We sell power tools to decorators and home users through builders' merchants, and our range has no corded palm random orbital sander.
We need one for wood, filler and paint, to be designed for our own production.

1. Volume is 100,000 a year. Factory cost is to be at most €20, without packing.
2. It takes standard 125 mm hook-and-loop discs with eight 10 mm holes on a 65 mm circle.
3. It leaves bare wood fit for clear varnish, without swirls. Top speed is at least 10,500 strokes a minute, and the user can slow it by a quarter or more for paint that softens.
4. One hand holds it, by the top or round the body, and presses with up to 50 N. Limits: 85 mm across the body where it is held, 180 mm high, 1.6 kg with cord.
5. It sands right up to a wall at the front and on both sides.
6. Lifted off while running, the pad stays below 2,000 rev/min, so that it does not gouge when set down.
7. Declared hand vibration is at most 5 m/s².
8. It collects its own dust in a bag that comes off by hand and stays on when snagged with 40 N. The same outlet takes the soft 35 mm cuff of a workshop vacuum.
9. Supply is 230 V, 50 Hz, through 2 m of cord with an unearthed two-pin plug. It meets EN 62841-1 and EN 62841-2-4. No opening lets a 12 mm finger reach live parts or the fan. The cord stands tugs of 60 N and constant flexing at its entry.
10. It works in fine dust at up to 40 °C. A repairer changes the wearing parts with a screwdriver and no soldering.

We have moulding, die casting, machining, presswork, rubber, electronics, sewing and assembly in house or close by. Regular suppliers offer motors, bearings, forgings, extrusions, springs, castings, textiles, fasteners and electrical parts.

**Design reasoning**

## What the hand and the work ask for

Three loads matter: the 50 N press, the pull of the orbiting pad, and snatches at cord (60 N) and bag (40 N).

A 2 mm orbit at 12,000 rev/min moves each grain at π × 2 mm × 200/s = 1.26 m/s. With friction of about 0.5, sanding takes 50 N × 0.5 × 1.26 m/s = 31 W. A 240 W motor leaves the rest for its losses, two air streams and the pad's drag.

| Choice | Taken | Alternative | Why it loses |
|---|---|---|---|
| Motor | universal, with brushes | brushless | its rectifier and drive electronics eat into the €20 |
| Layout | upright, driving the pad 1:1 | lying, with bevel gears | two gears and more bearings, with no speed to change |
| Orbit | 2 mm | 5 mm | the 107 g pad would pull with 422 N, not 169 N, and scratch more coarsely |
| Housing | two halves parted on the motor's axis | barrel with end caps | switch, board and leads go in blind |
| Bag joint | bayonet | push fit | only friction resists a snag |

The upright motor fits. Its field is 58 mm across, and the body is 77 mm outside with 3.5 mm walls, which leaves 6 mm beside the field for air. The top is 161.5 mm above the work.

## A pad that orbits without shaking the hand

The eccentric screws onto the shaft's M8 end, in the direction that running tightens. Its 12 mm stub stands 1 mm off the axis and carries the pad's bearing, so the pad orbits and is also free to spin.

The pull is 0.107 kg × 0.001 m × (1,257/s)² = 169 N. A low weight opposite the stub carries 300 g mm. A higher one on the stub's side takes back 181, and the stub itself 9. That leaves 110 g mm against the pad's 107. The high weight is there because the pad hangs below the low one, and a single weight would leave a rocking couple.

The press goes through the shells, lower bearing, eccentric and pad bearing into the pad plate. The shells' shoulder on the lower bearing has about 78 mm², so it sees 0.6 MPa.

The lower bearing is held endways. The top one floats by 0.3 mm each way, so that heat cannot jam the shaft.

## Holding back a lifted pad

Off the work, bearing drag would bring the pad up to motor speed. A coned acetal ring under the skirt is flattened by 1 mm and presses on the pad plate with an estimated 15.5 N. At a 50 mm radius and friction of 0.15 it drags with 116 N mm. It also closes the gap under the skirt, so that suction acts at the disc's holes.

## One fan, two air streams

Cooling air and dust must not mix. One moulded disc carries 32 cooling blades above and 12 dust blades below. Its rim runs between two partitions with gaps of 0.8 mm at the parting. A second fan would cost another part and more height.

The disc's eight holes give 628 mm². The outlet has about 550 mm² between its three finger bars, whose gaps are 6.4 mm.

## Materials and processes

| Pieces | Material | Process, and what it asks |
|---|---|---|
| Shells | PA6-GF30 V0 | injection moulded sideways; ribs, bosses and vents along the pull |
| Grips | TPE | moulded over the shells; 1.5 mm thick, ending at a step |
| Fan, pad plate, cord clamp | PA6-GF30 | injection moulded in two halves; no undercuts |
| Brush guides; holders | brass; PBT-GF30 V0 | folded from strip; moulded round the guide |
| Eccentric | zinc | die cast with its weights; only the seats and threads are machined |
| Bearing carrier | aluminium | die cast, bored, tapped; stock in the bore |
| Brake ring | PTFE-filled acetal | injection moulded; tab heads inside the bore |
| Cushion; hook face | foam; hook cloth | foamed onto the plate; die cut |
| Switch boot | silicone | pressed; undercuts strip off |
| Cord guard | TPE | injection moulded along its bore |
| Thumbwheel | PC-ABS V0 | injection moulded |
| Bag collar, bag frame | PP | injection moulded along the axis; side slides form the collar's slots and grip ribs |
| Bag | filter cloth | two panels, sewn |
| Speed board | FR4 | etched, soldered, varnished |
| Rubber pins; plates | EPDM; PC film | cut from cord; die cut |

Zinc serves the cost target: hub, stub and both weights come from one shot.

## Bought parts

These are the motor, brushes, bearings 607, 6900 and 6001 C3, rocker switch, potentiometer, suppression capacitor, neutral connector, cord with plug, O-ring, screws, centre washer and disc, and the speed board's triac and other small components, which are not drawn. The pad bearing has C3 clearance because both its rings are pressed.

## Everything laid into the left half

1. Slide the field over the armature and press on the shaft bearings.
2. Press the fan on the eccentric, and screw that on the shaft.
3. Press the pad bearing into its carrier, then fit both to the stub with washer and screw.
4. Lay this unit in the left shell, then the brushes and brake ring.
5. Add cord, guard, connector, switch with boot, speed board and capacitor, and clamp the cord.
6. Close the right shell, whose four rubber pins press on field and bearings, and drive seven screws.
7. Stick on the plates, screw on the pad, and fit disc, O-ring and bag.

## Check against the brief

| Need | Verdict |
|---|---|
| 1 Cost | Not costed; parts, tools and labour must be priced at 100,000 a year, with the cut-out and triac asked for below. Brushed motor, 1:1 drive, single fan and cast eccentric serve it |
| 2 Disc | Met: 123 mm pad, eight 10 mm holes on 65 mm |
| 3 Finish and speed | To be tested; motor rated 12,000 rev/min, slow end estimated at 8,300 |
| 4 Hold and press | Size and mass met: 77 mm of 85, 161.5 mm of 180, about 1.40 kg of 1.6. At 50 N, with the pad flat on the work, the pad plate sees about 11 MPa, and both bearings are rated above 1 kN. Strength with the pad tipped onto its edge isn't shown: the plate's stress at its holes and the bearings' tilting load must be worked out before release |
| 5 Walls | Met: front reaches 58.7 mm from the axis and sides 55 mm; the disc never less than 61.5 mm |
| 6 Lifted pad | To be tested; estimated 1,200 rev/min |
| 7 Vibration | To be tested |
| 8 Dust | Removal by hand met: a 16° twist frees the bag. Outlet is 35 mm at its end and about 36.5 mm over the O-ring, with about 13 mm of grip before the lugs; dust pick-up, fit of the soft cuff and 40 N snag to be tested |
| 9 Electrical | Supply met: 230 V motor, 2 m of cord with a two-pin plug. Finger met: no opening to the fan or live parts is wider than the pad's 10 mm holes, against a 12 mm finger. Standards, tugs and flexing to be tested |
| 10 Dust, heat, repair | Repair met for brushes (push-on tags), brake ring (lies between the shells) and pad (four screws); missed for the bearings, which are pressed and need a puller. Before release, the armature must be listed as a spare with all three bearings, fan, eccentric and carrier fitted, which costs the repairer more than bearings alone. Dust and heat to be tested |

One weak spot I don't accept: There is no thermal cut-out, so motor and triac stand an overload only briefly. At 40 °C the triac is estimated at 121 °C against a limit of 125 °C. Before release, the motor must get a thermal cut-out that doesn't reset by itself, proved by a stall test, and the board a triac rated for 150 °C. Both add to the cost. The model still lacks both.

Weak spots I accept:
- The dust fan has no full scroll, only a cut-off rib.
- The speed dial has no trimmer, and only the potentiometer's own stops end its travel.
Two stay open:
- The brake ring relaxes and wears. The drag left in an old, warm ring must be worked out; if it lets the pad pass 2,000 rev/min, the ring must be thicker.
- The shaft's first bending resonance is estimated at about 17,500 rev/min in the hand, but only 14,300 with the housing clamped; a run-up test off the work and at the highest mains voltage, where the motor passes its rated 12,000, must confirm the margin. Failing that, the motor needs a stiffer shaft.

design.py (build123d, millimetres) builds the pieces and their assembly, and ends with product, the parts list, where each made piece names the folder of its shop programs. Its other words: bodies: what moves as one, the first standing still; joins: how the copies of a body hold; joints: a tree, each at 0 in the pose drawn; holds_by: the pair that keeps a setting, or hand, or load; cables: drawn only; order: each copy with the way it comes from, and how far; show: about six seconds of the product at work; bends: pressed aside as the other moves; carries: the load of its use; yearly: how many are made in a year; spec: the ratings, loads, sizes and flows of such a product; turn: leaves its place by turning; tolerances: datums, sizes and fits that matter, by piece. Part 1 of 2:

FILE: design.py
"""Corded palm random orbital sander, 125 mm. The motor's axis is z, the switch faces -x, the shells part on y = 0."""
import math
from bisect import bisect_left
from functools import cache
from itertools import accumulate, pairwise

from build123d import *


# ---- Housing form. A row is a section: front x, z; rear x, z; x of the widest place; half width.
HEAD = (
    (-38.5, 62.5, 38.5, 62.5, 0, 38.5),
    (-38.5, 75, 38.5, 74, 0, 38.5),
    (-38.5, 94, 38.5, 90, 0, 38.5),
    (-38.5, 106, 38.5, 102, 0, 38.5),
    (-38.5, 115.5, 42, 111, 0, 38.5),
    (-46, 119, 60, 118, 1, 38.5),
    (-53, 124.5, 88, 125, 2, 38),
    (-56.5, 128.5, 98, 131, 3, 37),
    (-56.5, 137, 99, 137, 3, 35.5),
    (-56.5, 145, 96, 143, 3, 33),
    (-51, 149.5, 82, 149.5, 4, 29),
    (-38, 155, 61, 156.5, 6, 22),
    (-18, 159.5, 38, 160, 9, 13),
    (-2, 161, 24, 161, 11, 6),
    (4, 161.5, 18, 161.5, 11, 2.5),
)
SKIRT = (
    (-54.5, 13, 61, 13, 8, 55),
    (-52.5, 28, 57.5, 29, 6, 53),
    (-50, 42, 54.5, 45, 4, 50.5),
    (-49.5, 45.5, 53.5, 50, 4, 50),
    (-47, 49, 51, 54.5, 4, 47.5),
    (-40, 58, 44, 61, 2, 40.5),
    (-37.5, 61, 37.5, 64, 0, 37.5),
    (-37.5, 65, 37.5, 66.5, 0, 37.5),
    (-37.5, 81, 37.5, 81, 0, 37.5),
)
GRIP_T, HEAD_WALL, SKIRT_WALL = 1.5, 3.5, 3  # the head's wall includes the grip
DRAFT, CAST_DRAFT = 0.6, 1.5
SLOPE = math.tan(math.radians(DRAFT))
BEYOND = 60  # past the widest place of a shell
SKIRT_Z = 15.3
TAIL_X, TAIL_Z, TAIL_DROOP = 84, 136, 5
TAIL = Location((TAIL_X, 0, TAIL_Z), (0, 90 + TAIL_DROOP, 0))
OUTLET = Location((0, 0, 31.5), (0, -8, 0))  # its x runs down the dust outlet

# ---- Outlines on the side of a shell, as x, z. The right side mirrors the left
GRIP = [(-42.5, 71), (-29, 81), (-25.5, 106), (-20, 109.5), (-27, 119), (-32, 129), (-22.5, 138.5), (-12.5, 149), (10, 148), (36, 146),
        (39, 138), (40.5, 130.5), (10.5, 115.5), (24.5, 109), (26, 74.5), (45, 74.5), (100, 110), (100, 170), (54, 170), (52.5, 155.5),
        (42.5, 156.5), (42.5, 170), (-65, 170), (-53, 153), (-47.5, 146), (-47.5, 136), (-48.5, 128.5), (-60, 117)]
TAIL_BARS = [[(40.5, 145.5), (46, 145), (49, 133.5), (44, 132)], [(49.5, 144.5), (54.5, 144), (57, 136), (52.5, 134.5)],
             [(58.5, 144), (63.5, 143.5), (65.5, 137), (61, 136)]]
GRIP_SEAMS = [[(-32, 159.5), (-25, 155.5), (-17, 151.5)],
              [(-16.5, 152), (-24, 145.5), (-32, 136.5), (-39.5, 129), (-44.5, 123.5), (-47.5, 117)],
              [(2, 163), (-0.5, 158.5), (-2.7, 155.2)],
              [(-2.5, 155.5), (15.5, 156), (37, 154.3), (55.5, 151), (70.5, 146.5), (87, 141.5)],
              [(42.5, 108), (39, 112.5), (38, 120.5)],
              [(37.7, 120.2), (48, 124), (61, 127.5), (87, 130.5)]]
SEAM_W, SEAM_DEEP, PANEL_DEEP, BORDER = 0.8, 0.5, 1, 2  # the vent panel and the plates lie inside a stepped border
BAND = [(-45, 59), (-22.5, 78), (-9, 64.5), (5.5, 66.5), (23.5, 66.5), (45, 70), (45, 55)]  # lower edge of the head
VENT_PANEL = [(-11.5, 145), (33.5, 142), (36, 134), (-16, 111), (-22.5, 119.5), (-27, 129), (-19.5, 136.5)]
INLETS = [[(-9.5, 141.3), (30, 138.5), (31.5, 136.5), (24, 134), (-14, 136.5)], [(-17.5, 133.3), (17.5, 131), (7.5, 126.5), (-22, 128.5)]]
LOUVRES = [([(-15, 139.1), (33, 136)], 27.5), ([(-24, 131.2), (18, 128.3)], 30.5)]  # the bar behind each inlet, and the y of its face
LOUVRE_W, LOUVRE_T = 2.6, 1.8
EXHAUSTS = [[(-27, 58), (-1.5, 62), (0, 59.3), (-27.5, 54.7)], [(-28, 52.2), (1, 57), (3, 54.3), (-28.5, 49)],
            [(2, 62.5), (24, 63.7), (35, 58), (32.5, 56), (23, 61.3), (4, 60)], [(4.5, 57.5), (22, 59), (30, 54.8), (27.5, 52.5), (20, 56.5), (6.5, 55)]]
BADGE = [(2.5, 112), (20.5, 104), (20.5, 73.5), (-6.5, 72), (-19.5, 86.5), (-17.5, 99)]
BADGE_R, BADGE_T, BADGE_GAP = 37.7, 0.3, 0.3
FLASH = [(-34.5, 38.5), (-18.5, 41.5), (3, 45), (-19, 36), (-37, 29.5)]
FLASH_ISLAND = [(-33.7, 37.5), (-10.5, 41.7), (-19.5, 37), (-35.5, 31.2)]
SKIRT_SEAM = [(-42.5, 14), (-38.5, 26.5), (-26.5, 29.3), (-8.5, 34.5), (17, 42), (21, 41), (35.5, 14)]
SKIRT_PANEL = [(-36, 14), (-34, 24), (-14.5, 27.5), (19.5, 36), (26.5, 14)]
ARROW = [(-10.5, 19.5), (-3.5, 25), (-3.5, 23), (7.5, 23), (7.5, 20)]  # the way the pad turns

# ---- Inside the shells
RIB = 1.6
FLOOR_Z = 31.3
SCREWS = [(-20, 147.5), (20, 147.5), (59, 129.5), (-27, 74.5), (27, 74.5), (-41.5, FLOOR_Z), (47.5, 26)]
BOSS_D, PILOT_D, SPIGOT_H, TUBE_D, WELL_D, WELL_FLOOR, SCREW_HOLE = 7.2, 3, 1.5, 10.4, 7.2, 4, 3.9
TONGUE, TONGUE_GROOVE, TONGUE_END = (0.15, 1.05), (-0.5, 1.15), 70  # from the inside of the wall; its end on the outlet
LIP_R, LIP_T, BRAKE_SEAT_R, BRAKE_SEAT_Z = 38.8, 2, 42, 15.1  # the lip that carries the brake ring, and its flat seat
LABYRINTH_GAP, CUT_OFF_X, CUT_OFF_Y = 0.8, 33, 12.5  # over and under the fan's rim; the rib that turns the dust out
PARTITION = [(-60, 47.3), (38.5, 47.3), (54, 60)]  # between cooling air and dust
FLOOR = [(-60, FLOOR_Z), (40, FLOOR_Z), SCREWS[-1], (49.5, 16.5)]  # between the dust fan's suction and its outlet
EYE_R, BRIDGE, CRADLE_W = 25, 13.5, 2.4  # the inlets above and below the fan; half width of the lower bearing's bridge
SEAT_GRIP, FIXED_PLAY, FLOAT_PLAY, STACK_PLAY = 0.045, 0.05, 0.3, 0.1  # the seats pinch field and lower bearing; the top bearing floats
RUBBER_D, RUBBER_L, RUBBER_SQUEEZE, SOCKET_D = 5, 6, 0.8, 7.4  # 75 Shore: each pin presses with about 22 N, hot or cold
WIRE_Z, WIRE_D, LEAD_D, FORK_DEEP = 138.5, 2, 1.4, 22  # the leads are pushed into forks of the left shell
OUTLET_R, OUTLET_END, SPIGOT_R, SPIGOT_END, DUCT_R, DUCT_TAPER = 21, 57.8, 17.5, 77, 15, 0.045  # the spigot's end takes the cuff of a 35 mm vacuum hose
GRILLE_X, GRILLE_Z = (56, 63), (-8, 0, 8)  # bars that keep a finger from the fan: gaps of 6.4
LUG_X, LUG_D, LUG_TOP, TWIST = 62.5, 3, 19.3, 16  # the bag's bayonet
SPIGOT_ROOT = [(OUTLET_END + 0.1, 18.2), (65, 18.13), (67.5, 17.6)]  # wider at the lugs, so that the collar's slots pass clear of the O-ring
SEAL, SEAL_X, SEAL_GROOVE_R, SEAL_GROOVE_W = (31, 2.5), 73.5, 15.74, 3.3  # O-ring of 50 Shore, squeezed 20%: the bag goes on with about 30 N
GUARD_L, GUARD_D, GUARD_TIP, GUARD_FLANGE, GUARD_FLANGE_T, CORD_D = 45, 12, 10.5, 16, 2.5, 6.2
CLAMP_X, CLAMP_Z, CLAMP_SPAN, CLAMP_W, CLAMP_T, CORD_SQUEEZE = 69.5, 137.3, 13, 6.5, 5, 0.5

# ---- Motor and drive
B607, B6900, B6001 = (7, 19, 6, 10.8), (10, 22, 6, 13.8), (12, 28, 8, 17.1)  # ISO 15 bore, outside, width; inner ring's outside
TOP_BEARING_Z, LOW_BEARING_Z, PAD_BEARING_Z = 144, 66, 14.5
FIELD_D, FIELD_FLATS, FIELD_BORE, FIELD_Z, FIELD_H, COIL_R, COIL_END = 58, 50, 33, 85, 30, (18.2, 23.8), 6
FIELD_RIBS = (FIELD_Z + 7, FIELD_Z + FIELD_H - 7)
RUBBER_PINS = [(B6900[1] / 2, LOW_BEARING_Z + B6900[2] / 2), (B607[1] / 2, TOP_BEARING_Z + B607[2] / 2), *((FIELD_D / 2, z) for z in FIELD_RIBS)]  # y and z of what each presses
END_WINDING = 6.5  # leaves 6.5 of air to the lower bearing, which is in touch with the pad's screws
SHAFT_Z, SHAFT_THREAD, SHAFT_PITCH, PILOT_L, PILOT_PLAY, COMMUTATOR_R, BRUSH_Z = 35, 8, 1.25, 14, 0.02, 10, 126
CARBON, BRUSH_L, BRUSH_CAP, BRUSH_TAG = (5, 8, 12), 21.6, (5.9, 8.9, 0.6), (7, 2.8, 0.5)  # the tag takes a 2.8 push-on receptacle
BRUSH_WIRE, BRUSH_COIL_D, BRUSH_TURNS = 0.3, 4.1, 10  # 0.12 N/mm, 23 long when free: 1.6 N new, 0.9 N after 6.5 of wear
BRUSH_X = COMMUTATOR_R + BRUSH_L
GUIDE_T, GUIDE_R, GUIDE_L, GUIDE_SEAM, KEY_D, KEY_Z = 0.5, 0.4, 19, 0.2, 2.5, 8
GUIDE = (CARBON[0] + 0.1 + 2 * GUIDE_T, CARBON[1] + 0.1 + 2 * GUIDE_T)
HOLDER_WALL, HOLDER_ENDS, HOLDER_COLLAR, HOOD_END = 1.5, (2.5, 14.4), (8, 12.5), -2.5
HOLDER_RIBS = (BRUSH_X - HOLDER_COLLAR[1] - 0.9, BRUSH_X - HOLDER_COLLAR[0] + 0.9)
THROW = 1  # half the orbit
WEB_Z, WEB_T, SHOULDER_D, STUB_D, STUB_L, STUB_LEAD, STUB_THREAD, STUB_PITCH = 26, 3, 14, 12.01, 7.8, 0.3, 4, 0.7
SHOULDER_H = WEB_Z - PAD_BEARING_Z - B6001[2]
STUB_END = -SHOULDER_H - STUB_L
LOW_WEIGHT, HIGH_WEIGHT = (26, 31, 78, 3), (13, 18, 150, 13)  # inner and outer radius, angle, height
FAN_R, FAN_RIM, FAN_T, FAN_HUB, FAN_HUB_H, FAN_GRIP = 32.5, 36.5, 2, 20, 8, 0.08
FAN_Z = PARTITION[0][1] - RIB / 2 - LABYRINTH_GAP - FAN_T
UNDER_FAN = FAN_Z - LABYRINTH_GAP - RIB / 2
HUB_D, HUB_SEAT_D, HUB_NECK_D, HUB_H, HUB_SEAT_Z = 16.6, 15, 14.4, LOW_BEARING_Z - WEB_Z, FAN_Z - WEB_Z
HUB_TAPPED, HUB_DRILLED = 7, 2  # where its thread and its drilled hole end, over the web's underside
COOLING_BLADES, DUST_BLADES, BLADE_T = (32, 24, 17.5), (12, 21.5, 10.5), 1.3  # count, inner radius, height
FAN_RIBS = (COOLING_BLADES[0] // 2, FAN_HUB / 2 - 1, FAN_HUB_H - FAN_T)  # every second cooling blade runs in to the hub
CARRIER_D, CARRIER_H, CARRIER_LIP, CARRIER_EYE, CARRIER_BORE, LOBE_D, PAD_SCREW_R = 34, 10, 2, 24, 27.98, 9, 19  # the bore is the middle of its band, about 28 N7, so that it still grips when warm
WASHER = (4.3, 15, 1.2)

# ---- Pad
DISC_D, DISC_T, PAD_D, HOOK_T, CUSHION_H, CUSHION_TOP, PLATE_D, PLATE_T, PLATE_BEVEL = 125, 1.2, 123, 1, 7.8, 109, 103, 2.5, 0.05
PLATE_Z = DISC_T + HOOK_T + CUSHION_H
PAD_TOP = PLATE_Z + PLATE_T
DUST_HOLE, DUST_HOLE_R, HEAD_HOLE, CENTRE_HOLE = 10, 32.5, 9, 20  # the 8-hole pattern of 125 mm discs
BRAKE_BORE, BRAKE_R, BRAKE_T, BRAKE_PRESS, BRAKE_LAND = 41, 50, 0.9, 1, 0.5  # a coned disc spring: 13 N at 0.7, 15.5 N at 1, 16.5 N at 1.3
BRAKE_FOOT = PAD_TOP - BRAKE_PRESS
BRAKE_RING = [(BRAKE_BORE, BRAKE_SEAT_Z - BRAKE_T), (BRAKE_R - BRAKE_LAND, BRAKE_FOOT), (BRAKE_R, BRAKE_FOOT), (BRAKE_R, BRAKE_FOOT + BRAKE_T),
              (BRAKE_BORE + BRAKE_LAND, BRAKE_SEAT_Z), (BRAKE_BORE, BRAKE_SEAT_Z)]
TAB_X, TAB_W, TAB_HEAD, TAB_Z = (LIP_R + 0.4, BRAKE_BORE + BRAKE_LAND), 5, (1.4, 9, 1.2), SKIRT_Z + LIP_T + 0.3

# ---- Switch, thumbwheel, board
SWITCH = Plane((-48, 0, 136), x_dir=(0, -1, 0), z_dir=(-1, 0, 0))
SWITCH_RIM, SWITCH_CUT, SWITCH_DEPTH, SWITCH_TILT, SWITCH_TABS, SWITCH_TAB = (21, 15, 2), (19.4, 13), 12.5, 10, (0, 7), (0.8, 4.8, 7.5)
BOOT, BOOT_CORNER, BOOT_WALL, BOOT_ARC, BOOT_TAB, BOOT_SQUEEZE = (26, 17.4, 10.5), 3.5, 1.1, 32, (31, 10, 1.5), 0.3
BEZEL, BEZEL_CORNER, BEZEL_H = (33, 20.4), 5.5, 1
WHEEL_X, WHEEL_Z, WHEEL_R, WHEEL_W, WHEEL_FLUTES, SPINDLE_D, SPINDLE_FLAT, SPINDLE_PLAY = 47.7, 146, 14, 5.5, 36, 4, 3.2, 0.2
JOURNAL_X = WHEEL_X + 5
BOARD_X, BOARD_T, BOARD_W, BOARD_LOW, BOARD_TOP, BOARD_RIBS, BOARD_LAP = 36, 1.6, 40, -29, 8, (-22, -2), 1.3
BOARD = Plane((BOARD_X, 0, WHEEL_Z), x_dir=(0, 1, 0), z_dir=(1, 0, 0))
POT_D, POT_H, POT_PINS = 15, 5.5, [(-7.5, -5), (7.5, 0), (-7.5, 5)]
WIRE_PADS, VARISTOR_PINS = {"live": (-16, -7.5), "motor": (16, -9), "capacitor": (0.5, -11)}, [(2.5, -16.4), (7.5, -18.2)]  # the varistor stands clear of the thumbwheel's rim
CAPACITOR, CAPACITOR_X, CAPACITOR_Z, CAPACITOR_PITCH = (6, 18, 12), 29, 148, 15
CONNECTOR_D, CONNECTOR_L, CONNECTOR_X, CONNECTOR_Y = 5, 20, 42, 16.5

# ---- Dust bag, along the outlet
COLLAR = [(58, 20.5), (68, 21), (75, 26), (88, 26)]
COLLAR_PLAY, COLLAR_MOUTH, SLEEVE_R, SLEEVE_X, BARB = 0.2, 23.8, 19.3, 71, 0.28
COLLAR_SLOT, DETENT_R, DETENT_H = LUG_D + 0.2, 1.5, 0.25
COLLAR_PAD, COLLAR_RIBS, COLLAR_RIB_PITCH = [(74.5, 12.5), (79, 17), (87, 15), (87, -19), (79, -19), (74.5, -15.5)], 6, 4.5
CLOTH_T, HEM_X, HEM_SQUEEZE = 0.8, 82, 0.2
BAG = [(HEM_X, COLLAR_MOUTH, 0), (88, COLLAR_MOUTH, 0), (90.5, COLLAR_MOUTH, 0), (90, 31, 0.8), (95, 35, 1.3), (108, 32, 1.1), (128, 32.5, 0.6),
       (152, 35.5, 0.5), (165, 31.5, 0.8), (172, 22, 0.7), (174, 9, 0), (174.3, 3, 0)]  # x, radius, depth of the gathers
GATHERS = 10
FRAME_X, FRAME_STEP, FRAME_RING, FRAME_END, FRAME_TIP, FRAME_T, FRAME_BOW, SLAT_W = 78.5, HEM_X - 0.5, 90, 172.5, 12, 2, 1.5, 7

UP = (Align.CENTER, Align.CENTER, Align.MIN)
DOWN = (Align.CENTER, Align.CENTER, Align.MAX)
CUT = Mode.SUBTRACT


# ---- Drawing aids
def rounded(rows, times):
    """The rows with their corners cut, again and again."""
    for _ in range(times):
        rows = [rows[0], *(tuple(a + (b - a) * f for a, b in zip(p, q)) for p, q in pairwise(rows) for f in (0.25, 0.75)), rows[-1]]
    return rows


def spot(row, k):
    """Point k of a section, from the front (0) round the left side to the rear (16)."""
    front, front_z, rear, rear_z, widest, half = row
    u = -math.cos(k * math.pi / 16)
    x = widest + u * (rear - front) / 2 + u * u * ((rear + front) / 2 - widest)
    return Vector(x, -half * math.sin(k * math.pi / 16), front_z + (rear_z - front_z) * (x - front) / (rear - front))


def evenly(rows, count):
    """Which of the rows lie at even steps."""
    run = [0, *accumulate(math.dist(p, q) for p, q in pairwise(rows))]
    return [min(bisect_left(run, run[-1] * n / count), len(rows) - 1) for n in range(count + 1)]


@cache
def body(rows, depth):
    """The left half of the smooth body through the rows, at a depth under its surface."""
    rows, wires = rounded(rows, 6), []
    picked = evenly(rows, 40)
    for i in picked:
        below, row, above = rows[max(i - 1, 0)], rows[i], rows[min(i + 1, len(rows) - 1)]
        points = [spot(row, k) - (spot(row, k + 0.1) - spot(row, k - 0.1)).cross(spot(above, k) - spot(below, k)).normalized() * depth for k in range(-2, 19)]
        if i in (picked[0], picked[-1]):
            points = [Vector(p.X, p.Y, points[10].Z) for p in points]
        wires.append(Wire([Edge.make_spline(points, parameters=list(range(len(points)))), Edge.make_line(points[-1], points[0])]))
    return Solid.make_loft(wires).split(Plane.XZ)


@cache
def head(depth):
    return body(HEAD, depth).split(Plane(TAIL * Location((0, 0, -depth), (1, 0, 0))), Keep.BOTTOM)


def skirt(depth, z):
    return body(SKIRT, depth).split(Plane(Location((0, 0, z), (-DRAFT, 0, 0))))


def beside(line, gap, closed=False):
    """The line moved to its right by the gap."""
    ways = [(Vector(q) - Vector(p)).normalized() for p, q in pairwise([line[-1], *line, line[0]] if closed else line)]
    normals = [Vector(w.Y, -w.X) for w in (ways if closed else [ways[0], *ways, ways[-1]])]
    return [tuple(Vector(p) + (a + b) * (gap / (1 + a.dot(b))))[:2] for p, (a, b) in zip(line, pairwise(normals))]


def grown(outline, gap):
    turn = sum(p[0] * q[1] - q[0] * p[1] for p, q in pairwise([*outline, outline[0]]))
    return beside(outline, math.copysign(1, turn) * gap, True)


def strip(line, width):
    return beside(line, width / 2) + beside(line, -width / 2)[::-1]


def prism(outline, slope=SLOPE, true_at=0, start=-1, end=BEYOND):
    """An outline drawn out to the left of the parting from start to end, growing by the slope."""
    ends = [Wire.make_polygon([(x, -y, z) for x, z in grown(outline, slope * (y - true_at))]) for y in (start, end)]
    return Solid.make_loft(ends, ruled=True)


def pin(at, d, slope, start, end):
    """The same for a circle, whose diameter holds at the parting."""
    return Solid.make_cone(d / 2 + slope * start, d / 2 + slope * end, end - start, Plane((at[0], -start, at[1]), z_dir=(0, -1, 0)))


def rib(*line, start=-1, end=BEYOND):
    return prism(strip(line, RIB), start=start, end=end)


def upright(r, z0, z1):
    return Solid.make_cylinder(r, z1 - z0, Plane.XY.offset(z0))


def turned(profile, axis=Axis.Z):
    """A solid of revolution from (r, z) about z, or from (x, r) about x."""
    return Solid.revolve(Face(Wire.make_polygon([(a, 0, b) for a, b in profile])), 360, axis)


def window(width, height, z0, z1):
    """An opening across the parting, narrower toward both sides."""
    corners = [(0, height / 2 + SLOPE * width / 2), (width / 2, height / 2), (width / 2, -height / 2)]
    return Solid.extrude(Face(Wire.make_polygon([(x * s, y * s, z0) for s in (1, -1) for x, y in corners])), (0, 0, z1 - z0))


def rounded_window(width, height, corner, depth):
    with BuildPart() as opening:
        with BuildSketch():
            add(window(width, height, 0, 1).faces().sort_by(Axis.Z)[0])
            fillet(vertices().filter_by(lambda v: abs(v.X) > 1), corner)
        extrude(amount=depth)
    return opening.part


def spigot_r(x):
    return SPIGOT_R + SLOPE * (SPIGOT_END - x)


def flatted(d, flat):
    with BuildSketch() as section:
        Circle(d / 2)
        with Locations((flat, 0)):
            Rectangle(d, d, mode=CUT)
    return section.sketch


def sector(inner, outer, angle):
    with BuildSketch() as section:
        Circle(outer)
        if inner:
            Circle(inner, mode=CUT)
        Polygon((0, 0), *(Vector(2 * outer, 0).rotate(Axis.Z, a) for a in (-angle / 2, 0, angle / 2)), align=None, mode=Mode.INTERSECT)
    return section.sketch


BRUSHES = [Location(Plane((s * BRUSH_X, 0, BRUSH_Z), x_dir=(0, -s, 0), z_dir=(-s, 0, 0))) for s in (1, -1)]


# ---- Shells and grips. Both sides are drawn as the left one, and the right is then mirrored.
def handed(shape, right):
    return shape.mirror(Plane.XZ) if right else shape


@cache
def vents():
    inlets = [prism(outline, true_at=34, start=face) for outline, (_, face) in zip(INLETS, LOUVRES)]
    return inlets + [prism(outline, true_at=36, start=10) - body(SKIRT, SKIRT_WALL + 1) for outline in EXHAUSTS]


def wells():
    return [pin(at, WELL_D, SLOPE, WELL_FLOOR, BEYOND).fuse(pin(at, SCREW_HOLE, SLOPE, SPIGOT_H, WELL_FLOOR)) for at in SCREWS]

@cache
def housing():
    """The outside of a shell with its grip, as a solid."""
    with BuildPart() as upper:
        add(head(0))
        add(prism(BAND, true_at=30), mode=CUT)
        add(prism(VENT_PANEL, true_at=35, start=10) - head(SEAM_DEEP), mode=CUT)
        add(prism(grown(VENT_PANEL, -BORDER), true_at=35, start=10) - head(PANEL_DEEP), mode=CUT)
        add((SWITCH * rounded_window(*BEZEL, BEZEL_CORNER, BOOT[2])) & head(-BEZEL_H))
    with BuildPart() as marks:
        add([prism(FLASH, true_at=45, start=10), prism(strip(SKIRT_SEAM, SEAM_W), 0, start=10)])
        add([prism(FLASH_ISLAND, -SLOPE, true_at=45), body(SKIRT, SEAM_DEEP)], mode=CUT)
    with BuildPart() as outlet:
        near, far = SEAL_X - SEAL_GROOVE_W / 2, SEAL_X + SEAL_GROOVE_W / 2
        add(turned([(40, 0), (40, OUTLET_R), (OUTLET_END, OUTLET_R), *SPIGOT_ROOT, (near - 0.05, spigot_r(near)), (near, SEAL_GROOVE_R),
                    (far, SEAL_GROOVE_R), (far + 0.05, spigot_r(far)), (SPIGOT_END - 0.5, SPIGOT_R), (SPIGOT_END, SPIGOT_R - 0.5), (SPIGOT_END + 0.2, 0)], Axis.X))
        add(pin((LUG_X, 0), LUG_D + 2 * SLOPE * SPIGOT_R, -SLOPE, DUCT_R, LUG_TOP))
        split(bisect_by=Plane.XZ)
    with BuildPart() as form:
        add(skirt(0, SKIRT_Z))
        add(marks.part, mode=CUT)
        add(prism(SKIRT_PANEL, true_at=50, start=10).cut(prism(ARROW, -SLOPE, true_at=54), body(SKIRT, PANEL_DEEP)), mode=CUT)
        add([upper.part, OUTLET * outlet.part, upright(BRAKE_SEAT_R, BRAKE_SEAT_Z, SKIRT_Z + 1).split(Plane.XZ)])
        add(prism(grown(BADGE, BORDER), true_at=35, start=10) - upright(BADGE_R + BADGE_T + 0.1, 0, 170), mode=CUT)
        add(prism(BADGE, true_at=35, start=10) - upright(BADGE_R, 0, 170), mode=CUT)
        add(vents(), mode=CUT)
    return form.part


@cache
def grip_zone(inset=0):
    return prism(grown(GRIP, -inset), true_at=30).cut(*(prism(grown(bar, inset), -SLOPE, true_at=28, start=-2, end=BEYOND + 1) for bar in TAIL_BARS))


def seams():
    lines = [prism(strip(rounded(line, 2) if len(line) > 3 else line, SEAM_W), 0) for line in GRIP_SEAMS]
    return lines[0].fuse(*lines[1:]) - head(SEAM_DEEP)


def duct(depth=0, end=SPIGOT_END + 2):
    """The bore of the dust outlet, grown into its wall by the depth."""
    wide, narrow, step = OUTLET_R - 3 + depth, DUCT_R + depth, OUTLET_END - 3 + depth
    return OUTLET * turned([(44, 0), (44, wide), (step, wide), (step + 1, narrow), (end, narrow - DUCT_TAPER * (end - step - 1)), (end, 0)], Axis.X)


@cache
def openings():
    """Where the core comes through the wall: pad, switch, dust outlet, guard and thumbwheel."""
    with BuildPart() as mouth:
        add(upright(LIP_R, SKIRT_Z - 2, SKIRT_Z + LIP_T + 2))
        with Locations((0, 0, SKIRT_Z - 2)):
            Box(2 * TAB_X[1] + 0.4, TAB_W + 0.2, LIP_T + 4, align=UP)
    with BuildPart() as switch:
        add(rounded_window(BOOT[0] - 2 * BOOT_SQUEEZE, BOOT[1] - 2 * BOOT_SQUEEZE, BOOT_CORNER, BOOT[2] + 2))
        add([window(BOOT_TAB[0] + 0.4, BOOT_TAB[1] + 0.2, 0, BOOT_TAB[2] - BOOT_SQUEEZE), window(*SWITCH_CUT, -4, 0)])
    slot = turned([(WHEEL_X + s * (WHEEL_W / 2 + gap), r) for s, gap, r in ((-1, 0.6, 0), (-1, 0.4, WHEEL_R + 0.6), (1, 0.4, WHEEL_R + 0.6), (1, 0.6, 0))], Axis.X)
    return [mouth.part, SWITCH * switch.part, duct(), TAIL * upright(GUARD_D / 2, -HEAD_WALL - 2, 2), Pos(0, 0, WHEEL_Z) * slot]


def seam_band(depths, more=0):
    """A band along the wall on the parting, between two depths; more lengthens its ends."""
    with BuildSketch(Plane.XZ) as band:
        for depth, mode in zip(depths[::-1], (Mode.ADD, CUT)):
            over = more + (mode == CUT) / 4
            for hollow in (head(HEAD_WALL - depth), skirt(SKIRT_WALL - depth, SKIRT_Z + LIP_T + 0.8 - over), duct(depth, TONGUE_END + over).split(Plane.XZ)):
                add(Plane.XZ.to_local_coords(hollow.faces().filter_by(Plane.XZ)[0]), mode=mode)
    return band.sketch


@cache
def tongue():
    """On the left shell; it stops at switch, thumbwheel and guard."""
    with BuildPart() as lip:
        extrude(seam_band(TONGUE), amount=SPIGOT_H, dir=(0, 1, 0))
        for at, size in ((SWITCH.location, (6, BOOT[1] + 1, 24)), (Pos(WHEEL_X, 0, WHEEL_Z + WHEEL_R), (WHEEL_W + 2, 6, 16)), (TAIL, (GUARD_D + 1, 6, 12))):
            with Locations(at):
                Box(*size, mode=CUT)
    return lip.part


def eye(r, z0, z1):
    """The opening through two shoulders, with a lead-in on each."""
    return turned([(0, z0 - 3.5), (r, z0 - 3), (r, z0 - 0.4), (r + 0.6, z0), (r + 0.6, z1), (r, z1 + 0.4), (r, z1 + 3), (0, z1 + 3.5)])


def bearing_ribs(size, z, play, reach, right):
    """Two shoulders and three cradles; on the right a rubber pin takes the place of the middle one."""
    low, high, side = z - play - RIB / 2 + 0.3, z + size[2] + play + RIB / 2 - 0.3, size[1] / 2 + 1.5
    cradles = [(s * (size[1] / 2 - 0.1), CRADLE_W) for s in (1, -1)] + ([] if right else [(0, RIB)])
    return [rib((-reach, low), (reach, low)), rib((-side, high), (side, high)), *(prism(strip([(x, low), (x, high)], w)) for x, w in cradles)]


def fork(x, z, d, deep):
    """A slot through the rib at x, which pinches what is pushed to its floor."""
    return prism(strip([(x - 2, z), (x + 2, z)], d - 0.05), -SLOPE, true_at=deep - d / 2, start=-2, end=deep)


def field_outline(grip=0, play=0):
    with BuildSketch() as outline:
        Circle(FIELD_D / 2 - grip)
        Rectangle(FIELD_FLATS + 2 * play, FIELD_D + 2, mode=Mode.INTERSECT)
    return outline.sketch


def motor_ribs(right):
    top, seats = FIELD_Z + FIELD_H + STACK_PLAY, ((B6900, LOW_BEARING_Z, FIXED_PLAY, SEAT_GRIP), (B607, TOP_BEARING_Z, FLOAT_PLAY, 0))
    with BuildPart() as frame:
        add(bearing_ribs(*seats[0][:3], 45, right) + bearing_ribs(*seats[1][:3], B607[1] / 2 + 1.5, right))
        add([rib((x, FIELD_Z - 0.5), (x, top + 0.5)) for x in (-9, 9)])
        add([rib((-45, z), (45, z)) for z in (FIELD_Z - 0.5, *FIELD_RIBS)] + [rib((-45, top + 0.5), (BOARD_X + 12, top + 0.5))])
        for s in (1, -1):  # two ribs hold each brush holder, and its cap bears on a third
            add([rib((s * x, top + 0.5), (s * x, z)) for x, z in zip((*HOLDER_RIBS, BRUSH_X + RIB / 2 + 0.05), (SCREWS[0][1], BRUSH_Z + 7.7, BRUSH_Z + 3.3))])
            with Locations((s * BRUSH_X, 0, BRUSH_Z)):
                Box(1, 1, 12, rotation=(0, 0, 45), mode=CUT)  # lead-in
        for size, z, play, pinch in seats:
            add([upright(size[1] / 2 - pinch, z - play, z + size[2] + play), eye(size[1] / 2 - 1.8, z - play, z + size[2] + play)], mode=CUT)
        with BuildSketch(Plane.XY.offset(FIELD_Z)):
            add(field_outline(SEAT_GRIP, 0.05))
        extrude(amount=top - FIELD_Z, mode=CUT)
        add(eye(FIELD_D / 2 - 2.5, FIELD_Z, top), mode=CUT)
        add(upright(EYE_R, LOW_BEARING_Z - 3, LOW_BEARING_Z + 2) - prism(strip([(0, FAN_Z), (0, FIELD_Z)], 2 * BRIDGE), start=-BEYOND), mode=CUT)
        with Locations(*BRUSHES):
            add(window(GUIDE[0] + 2 * HOLDER_WALL + 0.1, GUIDE[1] + 2 * HOLDER_WALL + 0.1, *HOLDER_ENDS), mode=CUT)
        if right:
            for y, z in RUBBER_PINS:
                add(pin((0, z), SOCKET_D, SLOPE, y + 1, BEYOND))
                add([pin((0, z), RUBBER_D - 0.05, 0.001, y - 2, y + RUBBER_L - RUBBER_SQUEEZE), pin((0, z), RUBBER_D - 1.4, -SLOPE, y, BEYOND + 1)], mode=CUT)
        else:
            add([fork(s * x, z, d, FORK_DEEP) for s in (1, -1) for x, z, d in zip(HOLDER_RIBS, (WIRE_Z, BRUSH_Z), (WIRE_D, LEAD_D))], mode=CUT)
    return frame.part


def air_ribs(right):
    """The fan's rim runs between two partitions, as a labyrinth."""
    with BuildPart() as frame:
        add([rib(*PARTITION), rib((PARTITION[0][0], UNDER_FAN), (PARTITION[1][0], UNDER_FAN), PARTITION[1]), rib(*FLOOR)])
        add([upright(FAN_R + 0.8, UNDER_FAN - 2, PARTITION[0][1] + 2), upright(EYE_R, FLOOR_Z - 3, FLOOR_Z + 3)], mode=CUT)
        add([OUTLET * rib(*((x, z) for x in GRILLE_X), end=OUTLET_R) for z in GRILLE_Z])
        if not right:
            add(rib((CUT_OFF_X, FLOOR_Z), (CUT_OFF_X, UNDER_FAN), start=CUT_OFF_Y))
    return frame.part


def control_ribs(right):
    with BuildPart() as frame:
        add([rib((BOARD_X - 3.5, WHEEL_Z + v), (BOARD_X + 5.5, WHEEL_Z + v), start=BOARD_W / 2 - 2 * BOARD_LAP) for v in BOARD_RIBS])
        add([rib((CAPACITOR_X - 6.5, CAPACITOR_Z), (CAPACITOR_X + 5, CAPACITOR_Z), start=5), rib((CAPACITOR_X, CAPACITOR_Z - 7.7), (CAPACITOR_X, 165), start=5)])
        add(rib((JOURNAL_X, WIRE_Z - CONNECTOR_D / 2 - 2), (JOURNAL_X, 165)))
        add(Pos(-HEAD_WALL - GUARD_FLANGE_T - 1.1, 0, 0) * rib((TAIL_X - 1.75, TAIL_Z - 20), (TAIL_X + 1.75, TAIL_Z + 20)))  # behind the guard
        add(prism([(-70, 115), (SWITCH.origin.X + RIB, 115), (SWITCH.origin.X + RIB, 160), (-70, 160)]))  # the switch's panel
        add([prism(strip(line, LOUVRE_W), true_at=face, start=face - LOUVRE_T) for line, face in LOUVRES])
        with Locations(BOARD.location):
            with Locations((0, -10, -0.1)):
                Box(BOARD_W - 2 * BOARD_LAP + 0.4, 30, BOARD_T + 0.2, align=UP, mode=CUT)
            Cylinder(SPINDLE_D / 2 + 0.15, WHEEL_X - BOARD_X + 8, align=UP, mode=CUT)
        with Locations((CAPACITOR_X, 0, CAPACITOR_Z)):
            Box(*(side + 0.2 for side in CAPACITOR), mode=CUT)
        add([TAIL * upright(CORD_D / 2 + 1, -12, 0), openings()[1], openings()[4]], mode=CUT)
        if not right:
            add([fork(JOURNAL_X, WIRE_Z, CONNECTOR_D, CONNECTOR_Y + CONNECTOR_D / 2), fork(JOURNAL_X, WIRE_Z, WIRE_D, FORK_DEEP)], mode=CUT)
    return frame.part


def clamp_seat():
    """Two bosses and the saddle between them."""
    spots = [(CLAMP_X, CLAMP_Z + s * CLAMP_SPAN / 2) for s in (1, -1)]
    with BuildPart() as seat:
        add([rib(*spots), *(pin(at, 6, SLOPE, -1, 25) for at in spots)])
        add([pin(at, 2.4, -SLOPE, -2, 25) for at in spots], mode=CUT)
        with Locations(Location((CLAMP_X, CORD_SQUEEZE, CLAMP_Z), (0, 90, 0))):
            Cylinder(CORD_D / 2, CLAMP_W + 2, mode=CUT)
    return seat.part


@cache
def room(right):
    """The hollow of a shell."""
    with BuildPart() as hollow:
        add([head(HEAD_WALL), skirt(SKIRT_WALL, SKIRT_Z + LIP_T)])
        add(openings())
        posts = [pin(at, (TUBE_D if right else BOSS_D) - 1.5, SLOPE, -2, BEYOND) for at in SCREWS]
        add(motor_ribs(right).fuse(air_ribs(right), control_ribs(right)).cut(*posts), mode=CUT)
        if right:
            add([pin(at, TUBE_D, SLOPE, -1, BEYOND) - pin(at, BOSS_D + 0.2, -SLOPE, -2, SPIGOT_H) for at in SCREWS], mode=CUT)
            extrude(Pos(0, 1, 0) * seam_band(TONGUE_GROOVE, 0.2), amount=SPIGOT_H + 1.2, dir=(0, -1, 0))
        else:
            add([clamp_seat(), *(boss(at, 0, 40) for at in SCREWS)], mode=CUT)
        split(bisect_by=Plane.XZ)
    return hollow.part


def boss(at, start, end):
    return pin(at, BOSS_D, SLOPE, start, end) - pin(at, PILOT_D, -SLOPE, start, end)


def spigots():
    """The ends of the left bosses and the tongue, which locate the right shell."""
    return [pin(at, BOSS_D, -SLOPE, 0, SPIGOT_H).mirror(Plane.XZ) - pin(at, PILOT_D, 0.001, -SPIGOT_H, 0) for at in SCREWS] + tongue().solids()


@cache
def bare_housing(right):
    with BuildPart() as form:
        add(housing())
        add(grip_zone() - head(GRIP_T), mode=CUT)
        if right:
            add(wells(), mode=CUT)
    return form.part


def shell(right):
    with BuildPart() as half:
        add(bare_housing(right))
        add(room(right), mode=CUT)
        if not right:
            add(spigots())
    return handed(half.part, right)


def grip(right):
    with BuildPart() as skin:
        add(head(0))
        add(grip_zone(0.03), mode=Mode.INTERSECT)  # drawn a hair inside the recess that it fills
        add(head(GRIP_T), mode=CUT)
        add(seams(), mode=CUT)
        add([*openings()[3:], *(wells() if right else [])], mode=CUT)
    return handed(skin.part, right)


def make_left_shell():
    return shell(False)


def make_right_shell():
    return shell(True)


def make_left_grip():
    return grip(False)


def make_right_grip():
    return grip(True)


def badge(right):
    with BuildPart() as plate:
        add(prism(grown(BADGE, -BADGE_GAP), 0, start=10))
        add(upright(BADGE_R + BADGE_T, 0, 170), mode=Mode.INTERSECT)
        add(upright(BADGE_R, 0, 170), mode=CUT)
    return handed(plate.part, right)


def make_name_plate():
    return badge(False)


def make_rating_plate():
    return badge(True)


# ---- Drive
def weights():
    """The eccentric's faces that stay as cast. The low weight balances the pad, the high one its rocking."""
    with BuildPart() as body:
        with BuildSketch():
            Circle(HIGH_WEIGHT[1])
            add(sector(0, *LOW_WEIGHT[1:3]))
        extrude(amount=WEB_T, taper=CAST_DRAFT)
        extrude(sector(*LOW_WEIGHT[:3]), amount=LOW_WEIGHT[3], dir=(0, 0, -1), taper=CAST_DRAFT)
        extrude(Rot(0, 0, 180) * sector(*HIGH_WEIGHT[:3]), amount=WEB_T + HIGH_WEIGHT[3], taper=CAST_DRAFT)
        Cone(HUB_D / 2 + 0.3, HUB_D / 2, HUB_SEAT_Z, align=UP)
        with Locations((-THROW, 0, 0)):
            Cone(SHOULDER_D / 2 - 0.1, SHOULDER_D / 2, SHOULDER_H, align=DOWN)
    return body.part


def make_eccentric():
    """Screwed on the shaft, which the motor's turning tightens; its hub clamps the lower bearing's inner ring."""
    seat, neck, bore, core = HUB_SEAT_D / 2, HUB_NECK_D / 2, B6900[0] / 2, (SHAFT_THREAD - SHAFT_PITCH) / 2
    with BuildPart() as eccentric:
        add(weights())
        add(turned([(0, HUB_SEAT_Z), (seat, HUB_SEAT_Z), (seat, HUB_SEAT_Z + FAN_HUB_H), (neck, HUB_SEAT_Z + FAN_HUB_H + 1),  # the fan's seat is knurled
                    (neck, HUB_H - STUB_LEAD), (neck - STUB_LEAD, HUB_H), (0, HUB_H)]))
        add(turned([(0, 0), (core, HUB_DRILLED), (core, HUB_TAPPED), (SHAFT_THREAD / 2, HUB_TAPPED), (SHAFT_THREAD / 2, HUB_H - PILOT_L),  # M8
                    (bore, HUB_H - PILOT_L), (bore, HUB_H - STUB_LEAD), (bore + STUB_LEAD, HUB_H), (0, HUB_H)]), mode=CUT)
        with Locations((-THROW, 0, STUB_END)):
            Cylinder(STUB_D / 2, STUB_L, align=UP)
            chamfer(eccentric.edges().group_by(Axis.Z)[0], STUB_LEAD)
            Cylinder(STUB_THREAD / 2, HUB_DRILLED - STUB_END, align=UP, mode=CUT)  # M4
    return eccentric.part

def make_fan():
    """Pressed on the eccentric's knurl, down to a shoulder. Its ribs keep the disc flat against the pull of the tall blades."""
    bore = (HUB_SEAT_D - FAN_GRIP) / 2
    with BuildPart() as fan:
        Cylinder(FAN_RIM, FAN_T, align=UP)
        Cone(FAN_HUB / 2 + 0.1, FAN_HUB / 2, FAN_HUB_H, align=UP)
        for (count, inner, height), z, way, lean in ((COOLING_BLADES, FAN_T, 1, 0), (FAN_RIBS, FAN_T, 1, 0), (DUST_BLADES, 0, -1, 30)):
            with BuildSketch(Plane.XY.offset(z)):
                with PolarLocations((inner + FAN_R) / 2 - 0.2, count):
                    Rectangle(FAN_R - inner, BLADE_T, rotation=lean)
            extrude(amount=way * height, taper=DRAFT)
        add(turned([(0, 0), (bore + 0.2, 0), (bore, 0.5), (bore, FAN_HUB_H), (0, FAN_HUB_H)]), mode=CUT)
    return fan.part


def make_rubber_pin():
    with BuildPart() as rubber:
        Cylinder(RUBBER_D / 2, RUBBER_L, align=UP)
    return rubber.part


def make_carrier(stock=0):
    """The outer ring lies between the lip and the pad plate. With stock: the casting."""
    with BuildPart() as carrier:
        with BuildSketch() as outline:
            Circle(CARRIER_D / 2)
            with PolarLocations(PAD_SCREW_R, 4):
                Circle(LOBE_D / 2)
            fillet(vertices(), 1.5)
        extrude(amount=CARRIER_H, taper=CAST_DRAFT)
        if stock:
            extrude(outline.sketch, amount=-stock)
        with Locations((0, 0, CARRIER_H)):
            Cone(CARRIER_D / 2 - 0.6, CARRIER_D / 2 - 0.7, CARRIER_LIP, align=UP)
        with Locations((0, 0, -stock)):
            Cone(CARRIER_EYE / 2 + 0.6, CARRIER_EYE / 2, CARRIER_H + CARRIER_LIP + stock, align=UP, mode=CUT)
            if stock:
                Cone(CARRIER_BORE / 2 - stock, CARRIER_BORE / 2 - stock - 0.5, CARRIER_H, align=UP, mode=CUT)
            else:
                Cylinder(CARRIER_BORE / 2, CARRIER_H, align=UP, mode=CUT)
            with PolarLocations(PAD_SCREW_R, 4):
                if stock:
                    Cone(1.55, 1.25, 7, align=UP, mode=CUT)
                else:
                    Cylinder(2, CARRIER_H, align=UP, mode=CUT)  # M4
    return carrier.part


def make_brake_ring():
    """Drawn free: the pad plate flattens it by BRAKE_PRESS. Of the PTFE-filled grade, in which it drags with about 115 N mm"""
    foot = BRAKE_RING[0][1]
    with BuildPart() as ring:
        add(turned(BRAKE_RING))
        with PolarLocations(0, 2):  # two tabs lock between the shells
            with Locations((sum(TAB_X) / 2, 0, foot)):
                Box(TAB_X[1] - TAB_X[0], TAB_W, TAB_Z + TAB_HEAD[2] - foot, align=UP)
            with Locations((TAB_X[0] + TAB_HEAD[0] / 2, 0, TAB_Z)):
                Box(*TAB_HEAD, align=UP)
    return ring.part


# ---- Pad
def pad_holes(screw_d=0):
    with BuildSketch() as holes:
        with PolarLocations(DUST_HOLE_R, 8, 22.5):
            Circle(DUST_HOLE / 2)
        if screw_d:
            with PolarLocations(PAD_SCREW_R, 4):
                Circle(screw_d / 2)
    return holes.sketch


def make_pad_plate():
    with BuildPart() as plate:
        Cone(PLATE_D / 2, PLATE_D / 2 - PLATE_BEVEL, PLATE_T, align=UP)
        with Locations((0, 0, PLATE_T)):  # centres in the carrier and bears on the outer ring
            Cone(B6001[1] / 2 - 0.1, B6001[1] / 2 - 0.2, PAD_BEARING_Z - PAD_TOP, align=UP)
            Cone(11.3, 11.5, PAD_BEARING_Z - PAD_TOP, align=UP, mode=CUT)
        Cylinder(CENTRE_HOLE / 2, PLATE_T, align=UP, mode=CUT)
        extrude(pad_holes(4.5), amount=PLATE_T, mode=CUT)
    return plate.part


def cushion_cores():
    with BuildPart() as cores:
        Cone(CENTRE_HOLE / 2 + 0.2, CENTRE_HOLE / 2 + 0.05, CUSHION_H, align=UP)
        extrude(offset(pad_holes(HEAD_HOLE), 0.2, mode=Mode.PRIVATE), amount=CUSHION_H, taper=1)
    return cores.part


def make_cushion():
    with BuildPart() as cushion:
        add(turned([(0, 0), (PAD_D / 2, 0), (PAD_D / 2 - 0.05, 1.5), (CUSHION_TOP / 2, CUSHION_H + PLATE_T), (PLATE_D / 2 - PLATE_BEVEL, CUSHION_H + PLATE_T),
                    (PLATE_D / 2, CUSHION_H), (0, CUSHION_H)]))
        add(cushion_cores(), mode=CUT)
    return cushion.part


def make_hook_face():
    with BuildPart() as face:
        Cylinder(PAD_D / 2, HOOK_T, align=UP)
        extrude(pad_holes(HEAD_HOLE), amount=HOOK_T, mode=CUT)
    return face.part


def make_abrasive_disc():
    with BuildPart() as disc:
        Cylinder(DISC_D / 2, DISC_T, align=UP)
        extrude(pad_holes(), amount=DISC_T, mode=CUT)
    return disc.part


# ---- Brush gear; z runs from the brush's cap to the commutator
def guide_form():
    """The outside of the guide, with the two holes by which the holder keys it."""
    with BuildPart() as form:
        with BuildSketch():
            RectangleRounded(*GUIDE, GUIDE_R + GUIDE_T)
        extrude(amount=GUIDE_L)
        for side in (1, -1):
            with Locations(Location((side * GUIDE[0] / 2, 0, KEY_Z), (0, 90, 0))):
                Cylinder(KEY_D / 2, 2 * GUIDE_T, mode=CUT)
    return form.part


def make_brush_holder():
    """Its hood screens the brush's cap from the switch's tabs."""
    with BuildPart() as holder:
        with BuildSketch(Plane.XY.offset(HOLDER_COLLAR[0])) as section:
            RectangleRounded(GUIDE[0] + 2 * HOLDER_WALL, GUIDE[1] + 2 * HOLDER_WALL, 1.5)
        for end in (HOOD_END, HOLDER_ENDS[1]):
            extrude(section.sketch, amount=end - HOLDER_COLLAR[0], taper=DRAFT)
        with BuildSketch(Plane.XY.offset(HOLDER_COLLAR[0])):  # lies between two ribs of each shell
            RectangleRounded(GUIDE[0] + 2 * HOLDER_WALL + 2.4, GUIDE[1] + 2 * HOLDER_WALL + 2.4, 1.5)
        extrude(amount=HOLDER_COLLAR[1] - HOLDER_COLLAR[0], taper=DRAFT)
        add(Pos(0, 0, BRUSH_CAP[2]) * guide_form(), mode=CUT)
        with BuildSketch(Plane.XY.offset(HOOD_END)):
            RectangleRounded(*GUIDE, GUIDE_R + GUIDE_T)
        extrude(amount=BRUSH_CAP[2] - HOOD_END, mode=CUT)
        with Locations((0, GUIDE[1] / 2 - GUIDE_R - GUIDE_T, HOLDER_ENDS[0])):
            Box(2 * GUIDE[0], 2 * GUIDE[1], GUIDE_L, align=(Align.CENTER, Align.MAX, Align.MAX), mode=CUT)
    return holder.part


def make_brush_guide():
    with BuildPart() as guide:
        add(guide_form())
        with BuildSketch():
            RectangleRounded(GUIDE[0] - 2 * GUIDE_T, GUIDE[1] - 2 * GUIDE_T, GUIDE_R)
            with Locations((0, GUIDE[1] / 2)):
                Rectangle(GUIDE_SEAM, 3 * GUIDE_T)
        extrude(amount=GUIDE_L, mode=CUT)
    return guide.part


# ---- Controls and cord
def boot_form(depth):
    with BuildPart() as form:
        with BuildSketch():
            RectangleRounded(BOOT[0] - 2 * depth, BOOT[1] - 2 * depth, BOOT_CORNER - depth)
        extrude(amount=BOOT[2])
        with Locations((0, 0, BOOT[2] - BOOT_ARC - 0.1)):
            Cylinder(BOOT_ARC - 1.5 * depth, 2 * BOOT[1], rotation=(90, 0, 0), mode=Mode.INTERSECT)
        if not depth:
            fillet(form.faces().sort_by(Axis.Z)[-1].edges(), 1.2)
    return form.part


def make_switch_boot():
    with BuildPart() as boot:
        add(boot_form(0))
        Box(*BOOT_TAB, align=UP)
        add(boot_form(BOOT_WALL).split(Plane.XY.offset(SWITCH_RIM[2])), mode=CUT)
        with BuildSketch():  # the shells squeeze this foot onto the switch's rim
            RectangleRounded(*SWITCH_RIM[:2], 1)
        extrude(amount=SWITCH_RIM[2], mode=CUT)
        with Locations((6, 0, 5.2), (-6, 0, 5.2)):  # these tip the rocker
            Cone(1.2, 1.5, 3.5, align=UP)
        with Locations((0, 0, BOOT[2] - 0.6)):  # the crease between off and on
            Box(1, BOOT[1] - 4, 1, align=UP, mode=CUT)
        for side, mark in ((1, "on"), (-1, "off")):
            with BuildSketch(Plane(Pos(0, 0, BOOT[2] - BOOT_ARC) * Rot(0, side * 12, 0)).offset(BOOT_ARC - 0.7)):
                if mark == "on":
                    Rectangle(1.2, 9)
                else:
                    Ellipse(2.8, 4.5)
                    Ellipse(1.7, 3.4, mode=CUT)
            extrude(amount=1)
    return boot.part


def make_thumbwheel():
    """Its flat slips into the potentiometer; its slot in the shells keeps it there."""
    reach = WHEEL_X - BOARD_X - BOARD_T - 1
    with BuildPart() as wheel:
        with BuildSketch():
            Circle(WHEEL_R)
            with PolarLocations(WHEEL_R + 0.3, WHEEL_FLUTES, 180 / WHEEL_FLUTES):
                Circle(0.7, mode=CUT)
        extrude(amount=WHEEL_W / 2, both=True)
        for way in (1, -1):
            add(turned([(0, way * 0.75), (WHEEL_R - 2.4, way * 0.75), (WHEEL_R - 2.2, way * WHEEL_W / 2), (0, way * WHEEL_W / 2)]), mode=CUT)
        Cone(SPINDLE_D / 2 + 0.05, SPINDLE_D / 2 - 0.03, 6.5, align=UP)  # journal
        with BuildSketch(Plane.XY.offset(-reach)):
            add(flatted(SPINDLE_D - SPINDLE_PLAY, SPINDLE_FLAT - SPINDLE_PLAY))
        extrude(amount=reach, taper=-DRAFT)
    return wheel.part


def board_outline():
    half = BOARD_W / 2
    notches = [p for v in BOARD_RIBS for p in ((half, v - 1.2), (half - BOARD_LAP, v - 1.2), (half - BOARD_LAP, v + 1.2), (half, v + 1.2))]
    side = [(half - 3, BOARD_LOW), (half, BOARD_LOW + 3), *notches, (half, 1), (10, BOARD_TOP)]
    return side + [(-u, v) for u, v in side[::-1]]


def make_speed_board():
    with BuildPart() as board:
        with BuildSketch():
            Polygon(*board_outline(), align=None)
            fillet(vertices(), 0.6)
            for places, d in (([*POT_PINS, *WIRE_PADS.values()], 1.3), (VARISTOR_PINS, 0.6)):
                with Locations(*places):
                    Circle(d / 2, mode=CUT)
        extrude(amount=BOARD_T)
    return board.part


def make_cord_guard():
    seat, bore = -HEAD_WALL - 0.1, CORD_D / 2 + 0.1
    with BuildPart() as guard:
        with BuildSketch(Plane.XZ):
            Polygon((bore, seat - GUARD_FLANGE_T), (GUARD_FLANGE / 2, seat - GUARD_FLANGE_T), (GUARD_FLANGE / 2, seat), (GUARD_D / 2, seat),
                    (GUARD_TIP / 2, GUARD_L), (bore + 0.5, GUARD_L), align=None)
            fillet(vertices().group_by(Axis.Y)[-1].sort_by(Axis.X)[-1], 1)
        revolve()
    return guard.part


def make_cord_clamp():
    with BuildPart() as clamp:
        with BuildSketch(Plane.XY.offset(CLAMP_T)):
            SlotCenterToCenter(CLAMP_SPAN, CLAMP_W)
        extrude(amount=-CLAMP_T, taper=1)
        with GridLocations(CLAMP_SPAN, 0, 2, 1):
            Cone(1.7, 1.6, CLAMP_T, align=UP, mode=CUT)
        with Locations((0, 0, -CORD_SQUEEZE)):
            Cylinder(CORD_D / 2, CLAMP_W + 2, rotation=(90, 0, 0), mode=CUT)
    return clamp.part


# ---- Dust bag; x runs down the outlet
def collar_form():
    with BuildPart() as pads:
        add(prism(COLLAR_PAD, -SLOPE, true_at=25, start=5))
        add(turned([(70, 0), (70, COLLAR[-1][1] - 0.5), (76, COLLAR[-1][1] + 1), (90, COLLAR[-1][1] + 1), (90, 0)], Axis.X), mode=Mode.INTERSECT)
        for k in range(COLLAR_RIBS):
            z = 12 - k * COLLAR_RIB_PITCH
            add(prism(strip([(77, z), (85.5, z - 5.5)], 1.3), 0) - turned([(70, 0), (70, COLLAR[-1][1] + 0.3), (90, COLLAR[-1][1] + 0.3), (90, 0)], Axis.X), mode=CUT)
    with BuildPart() as form:
        with BuildSketch():
            Polygon((COLLAR[0][0], 0), (COLLAR[-1][0], 0), *COLLAR[::-1], align=None)
            fillet(vertices().sort_by(Axis.X)[2:4], 6)
        revolve(axis=Axis.X)
        add([pads.part, pads.part.mirror(Plane.XZ)])
        add(collar_slots(), mode=CUT)
    return form.part


def collar_slots():
    """The bayonet's two slots; a detent keeps each lug at its end."""
    run = LUG_TOP * math.sin(math.radians(TWIST))
    with BuildPart() as slot:
        with BuildSketch(Plane.XZ.offset(12)):
            with Locations((LUG_X, -run / 2)):
                SlotCenterToCenter(run + 0.1, COLLAR_SLOT, rotation=90)
            with Locations((LUG_X - COLLAR_SLOT / 2 - DETENT_R + DETENT_H, -1.2)):
                Circle(DETENT_R, mode=CUT)
        extrude(amount=18)
    return [Rot(turn, 0, 0) * slot.part for turn in (0, 180)]


def collar_cores():
    """The taper for the spigot with the grooves by which the lugs enter; the mouth with a groove for the frame's barb."""
    start, meet, neck, groove = COLLAR[0][0], SPIGOT_END + 0.5, FRAME_X - 1.5, COLLAR_MOUTH + BARB - 0.04
    near, far, ramp = SPIGOT_ROOT[0][1] + COLLAR_PLAY, spigot_r(meet) + COLLAR_PLAY, [(x + 0.5, r + COLLAR_PLAY) for x, r in SPIGOT_ROOT[1:]]
    with BuildPart() as taper:
        with BuildSketch(Plane.YZ.offset(LUG_X)):
            Rectangle(2 * LUG_TOP + 0.4, LUG_D + 0.6, rotation=TWIST)
        extrude(amount=20 - LUG_X, taper=-DRAFT)
        add(collar_slots(), mode=CUT)
        add(turned([(20, 0), (20, near + 1), (start, near + 0.5), (start + 1, near), *ramp, (meet, far), (meet, 0)], Axis.X))
    return [taper.part, turned([(meet, 0), (meet, SLEEVE_R), (SLEEVE_X, SLEEVE_R + 0.15), (SLEEVE_X, SLEEVE_R + 1.4), (neck, COLLAR_MOUTH - 0.5), (FRAME_STEP - 1, groove - 0.02),
                                (FRAME_STEP, groove), (FRAME_STEP + 0.7, COLLAR_MOUTH), (FRAME_STEP + 50, COLLAR_MOUTH + 50 * SLOPE), (FRAME_STEP + 50, 0)], Axis.X)]


def make_bag_collar():
    with BuildPart() as collar:
        add(collar_form())
        add(collar_cores(), mode=CUT)
    return collar.part


def bag_form(depth):
    rows, wires = rounded(BAG, 6), []
    line = beside([row[:2] for row in rows], depth)
    for i in evenly(rows, 70):
        (x, r), gather = line[i], rows[i][2]
        points = [Vector(x, r + gather * math.cos(math.radians(GATHERS * a)), 0).rotate(Axis.X, a) for a in range(-90, 270, 6)]
        wires.append(Wire([Edge.make_spline(points, periodic=True, parameters=list(range(len(points) + 1)))]))
    return Solid.make_loft(wires)


def make_bag_panel():
    with BuildPart() as panel:
        add(bag_form(0).split(Plane.XY))
        add(bag_form(CLOTH_T), mode=CUT)
    return panel.part


def bowed(ring_profile, end, tip):
    """A ring that runs on into a bowed taper."""
    with BuildPart() as taper:
        with BuildSketch():
            with BuildLine():
                Polyline((end, tip), (end, 0), (FRAME_X, 0), *ring_profile)
                SagittaArc(ring_profile[-1], (end, tip), FRAME_BOW)
            make_face()
        revolve(axis=Axis.X)
    return taper.part
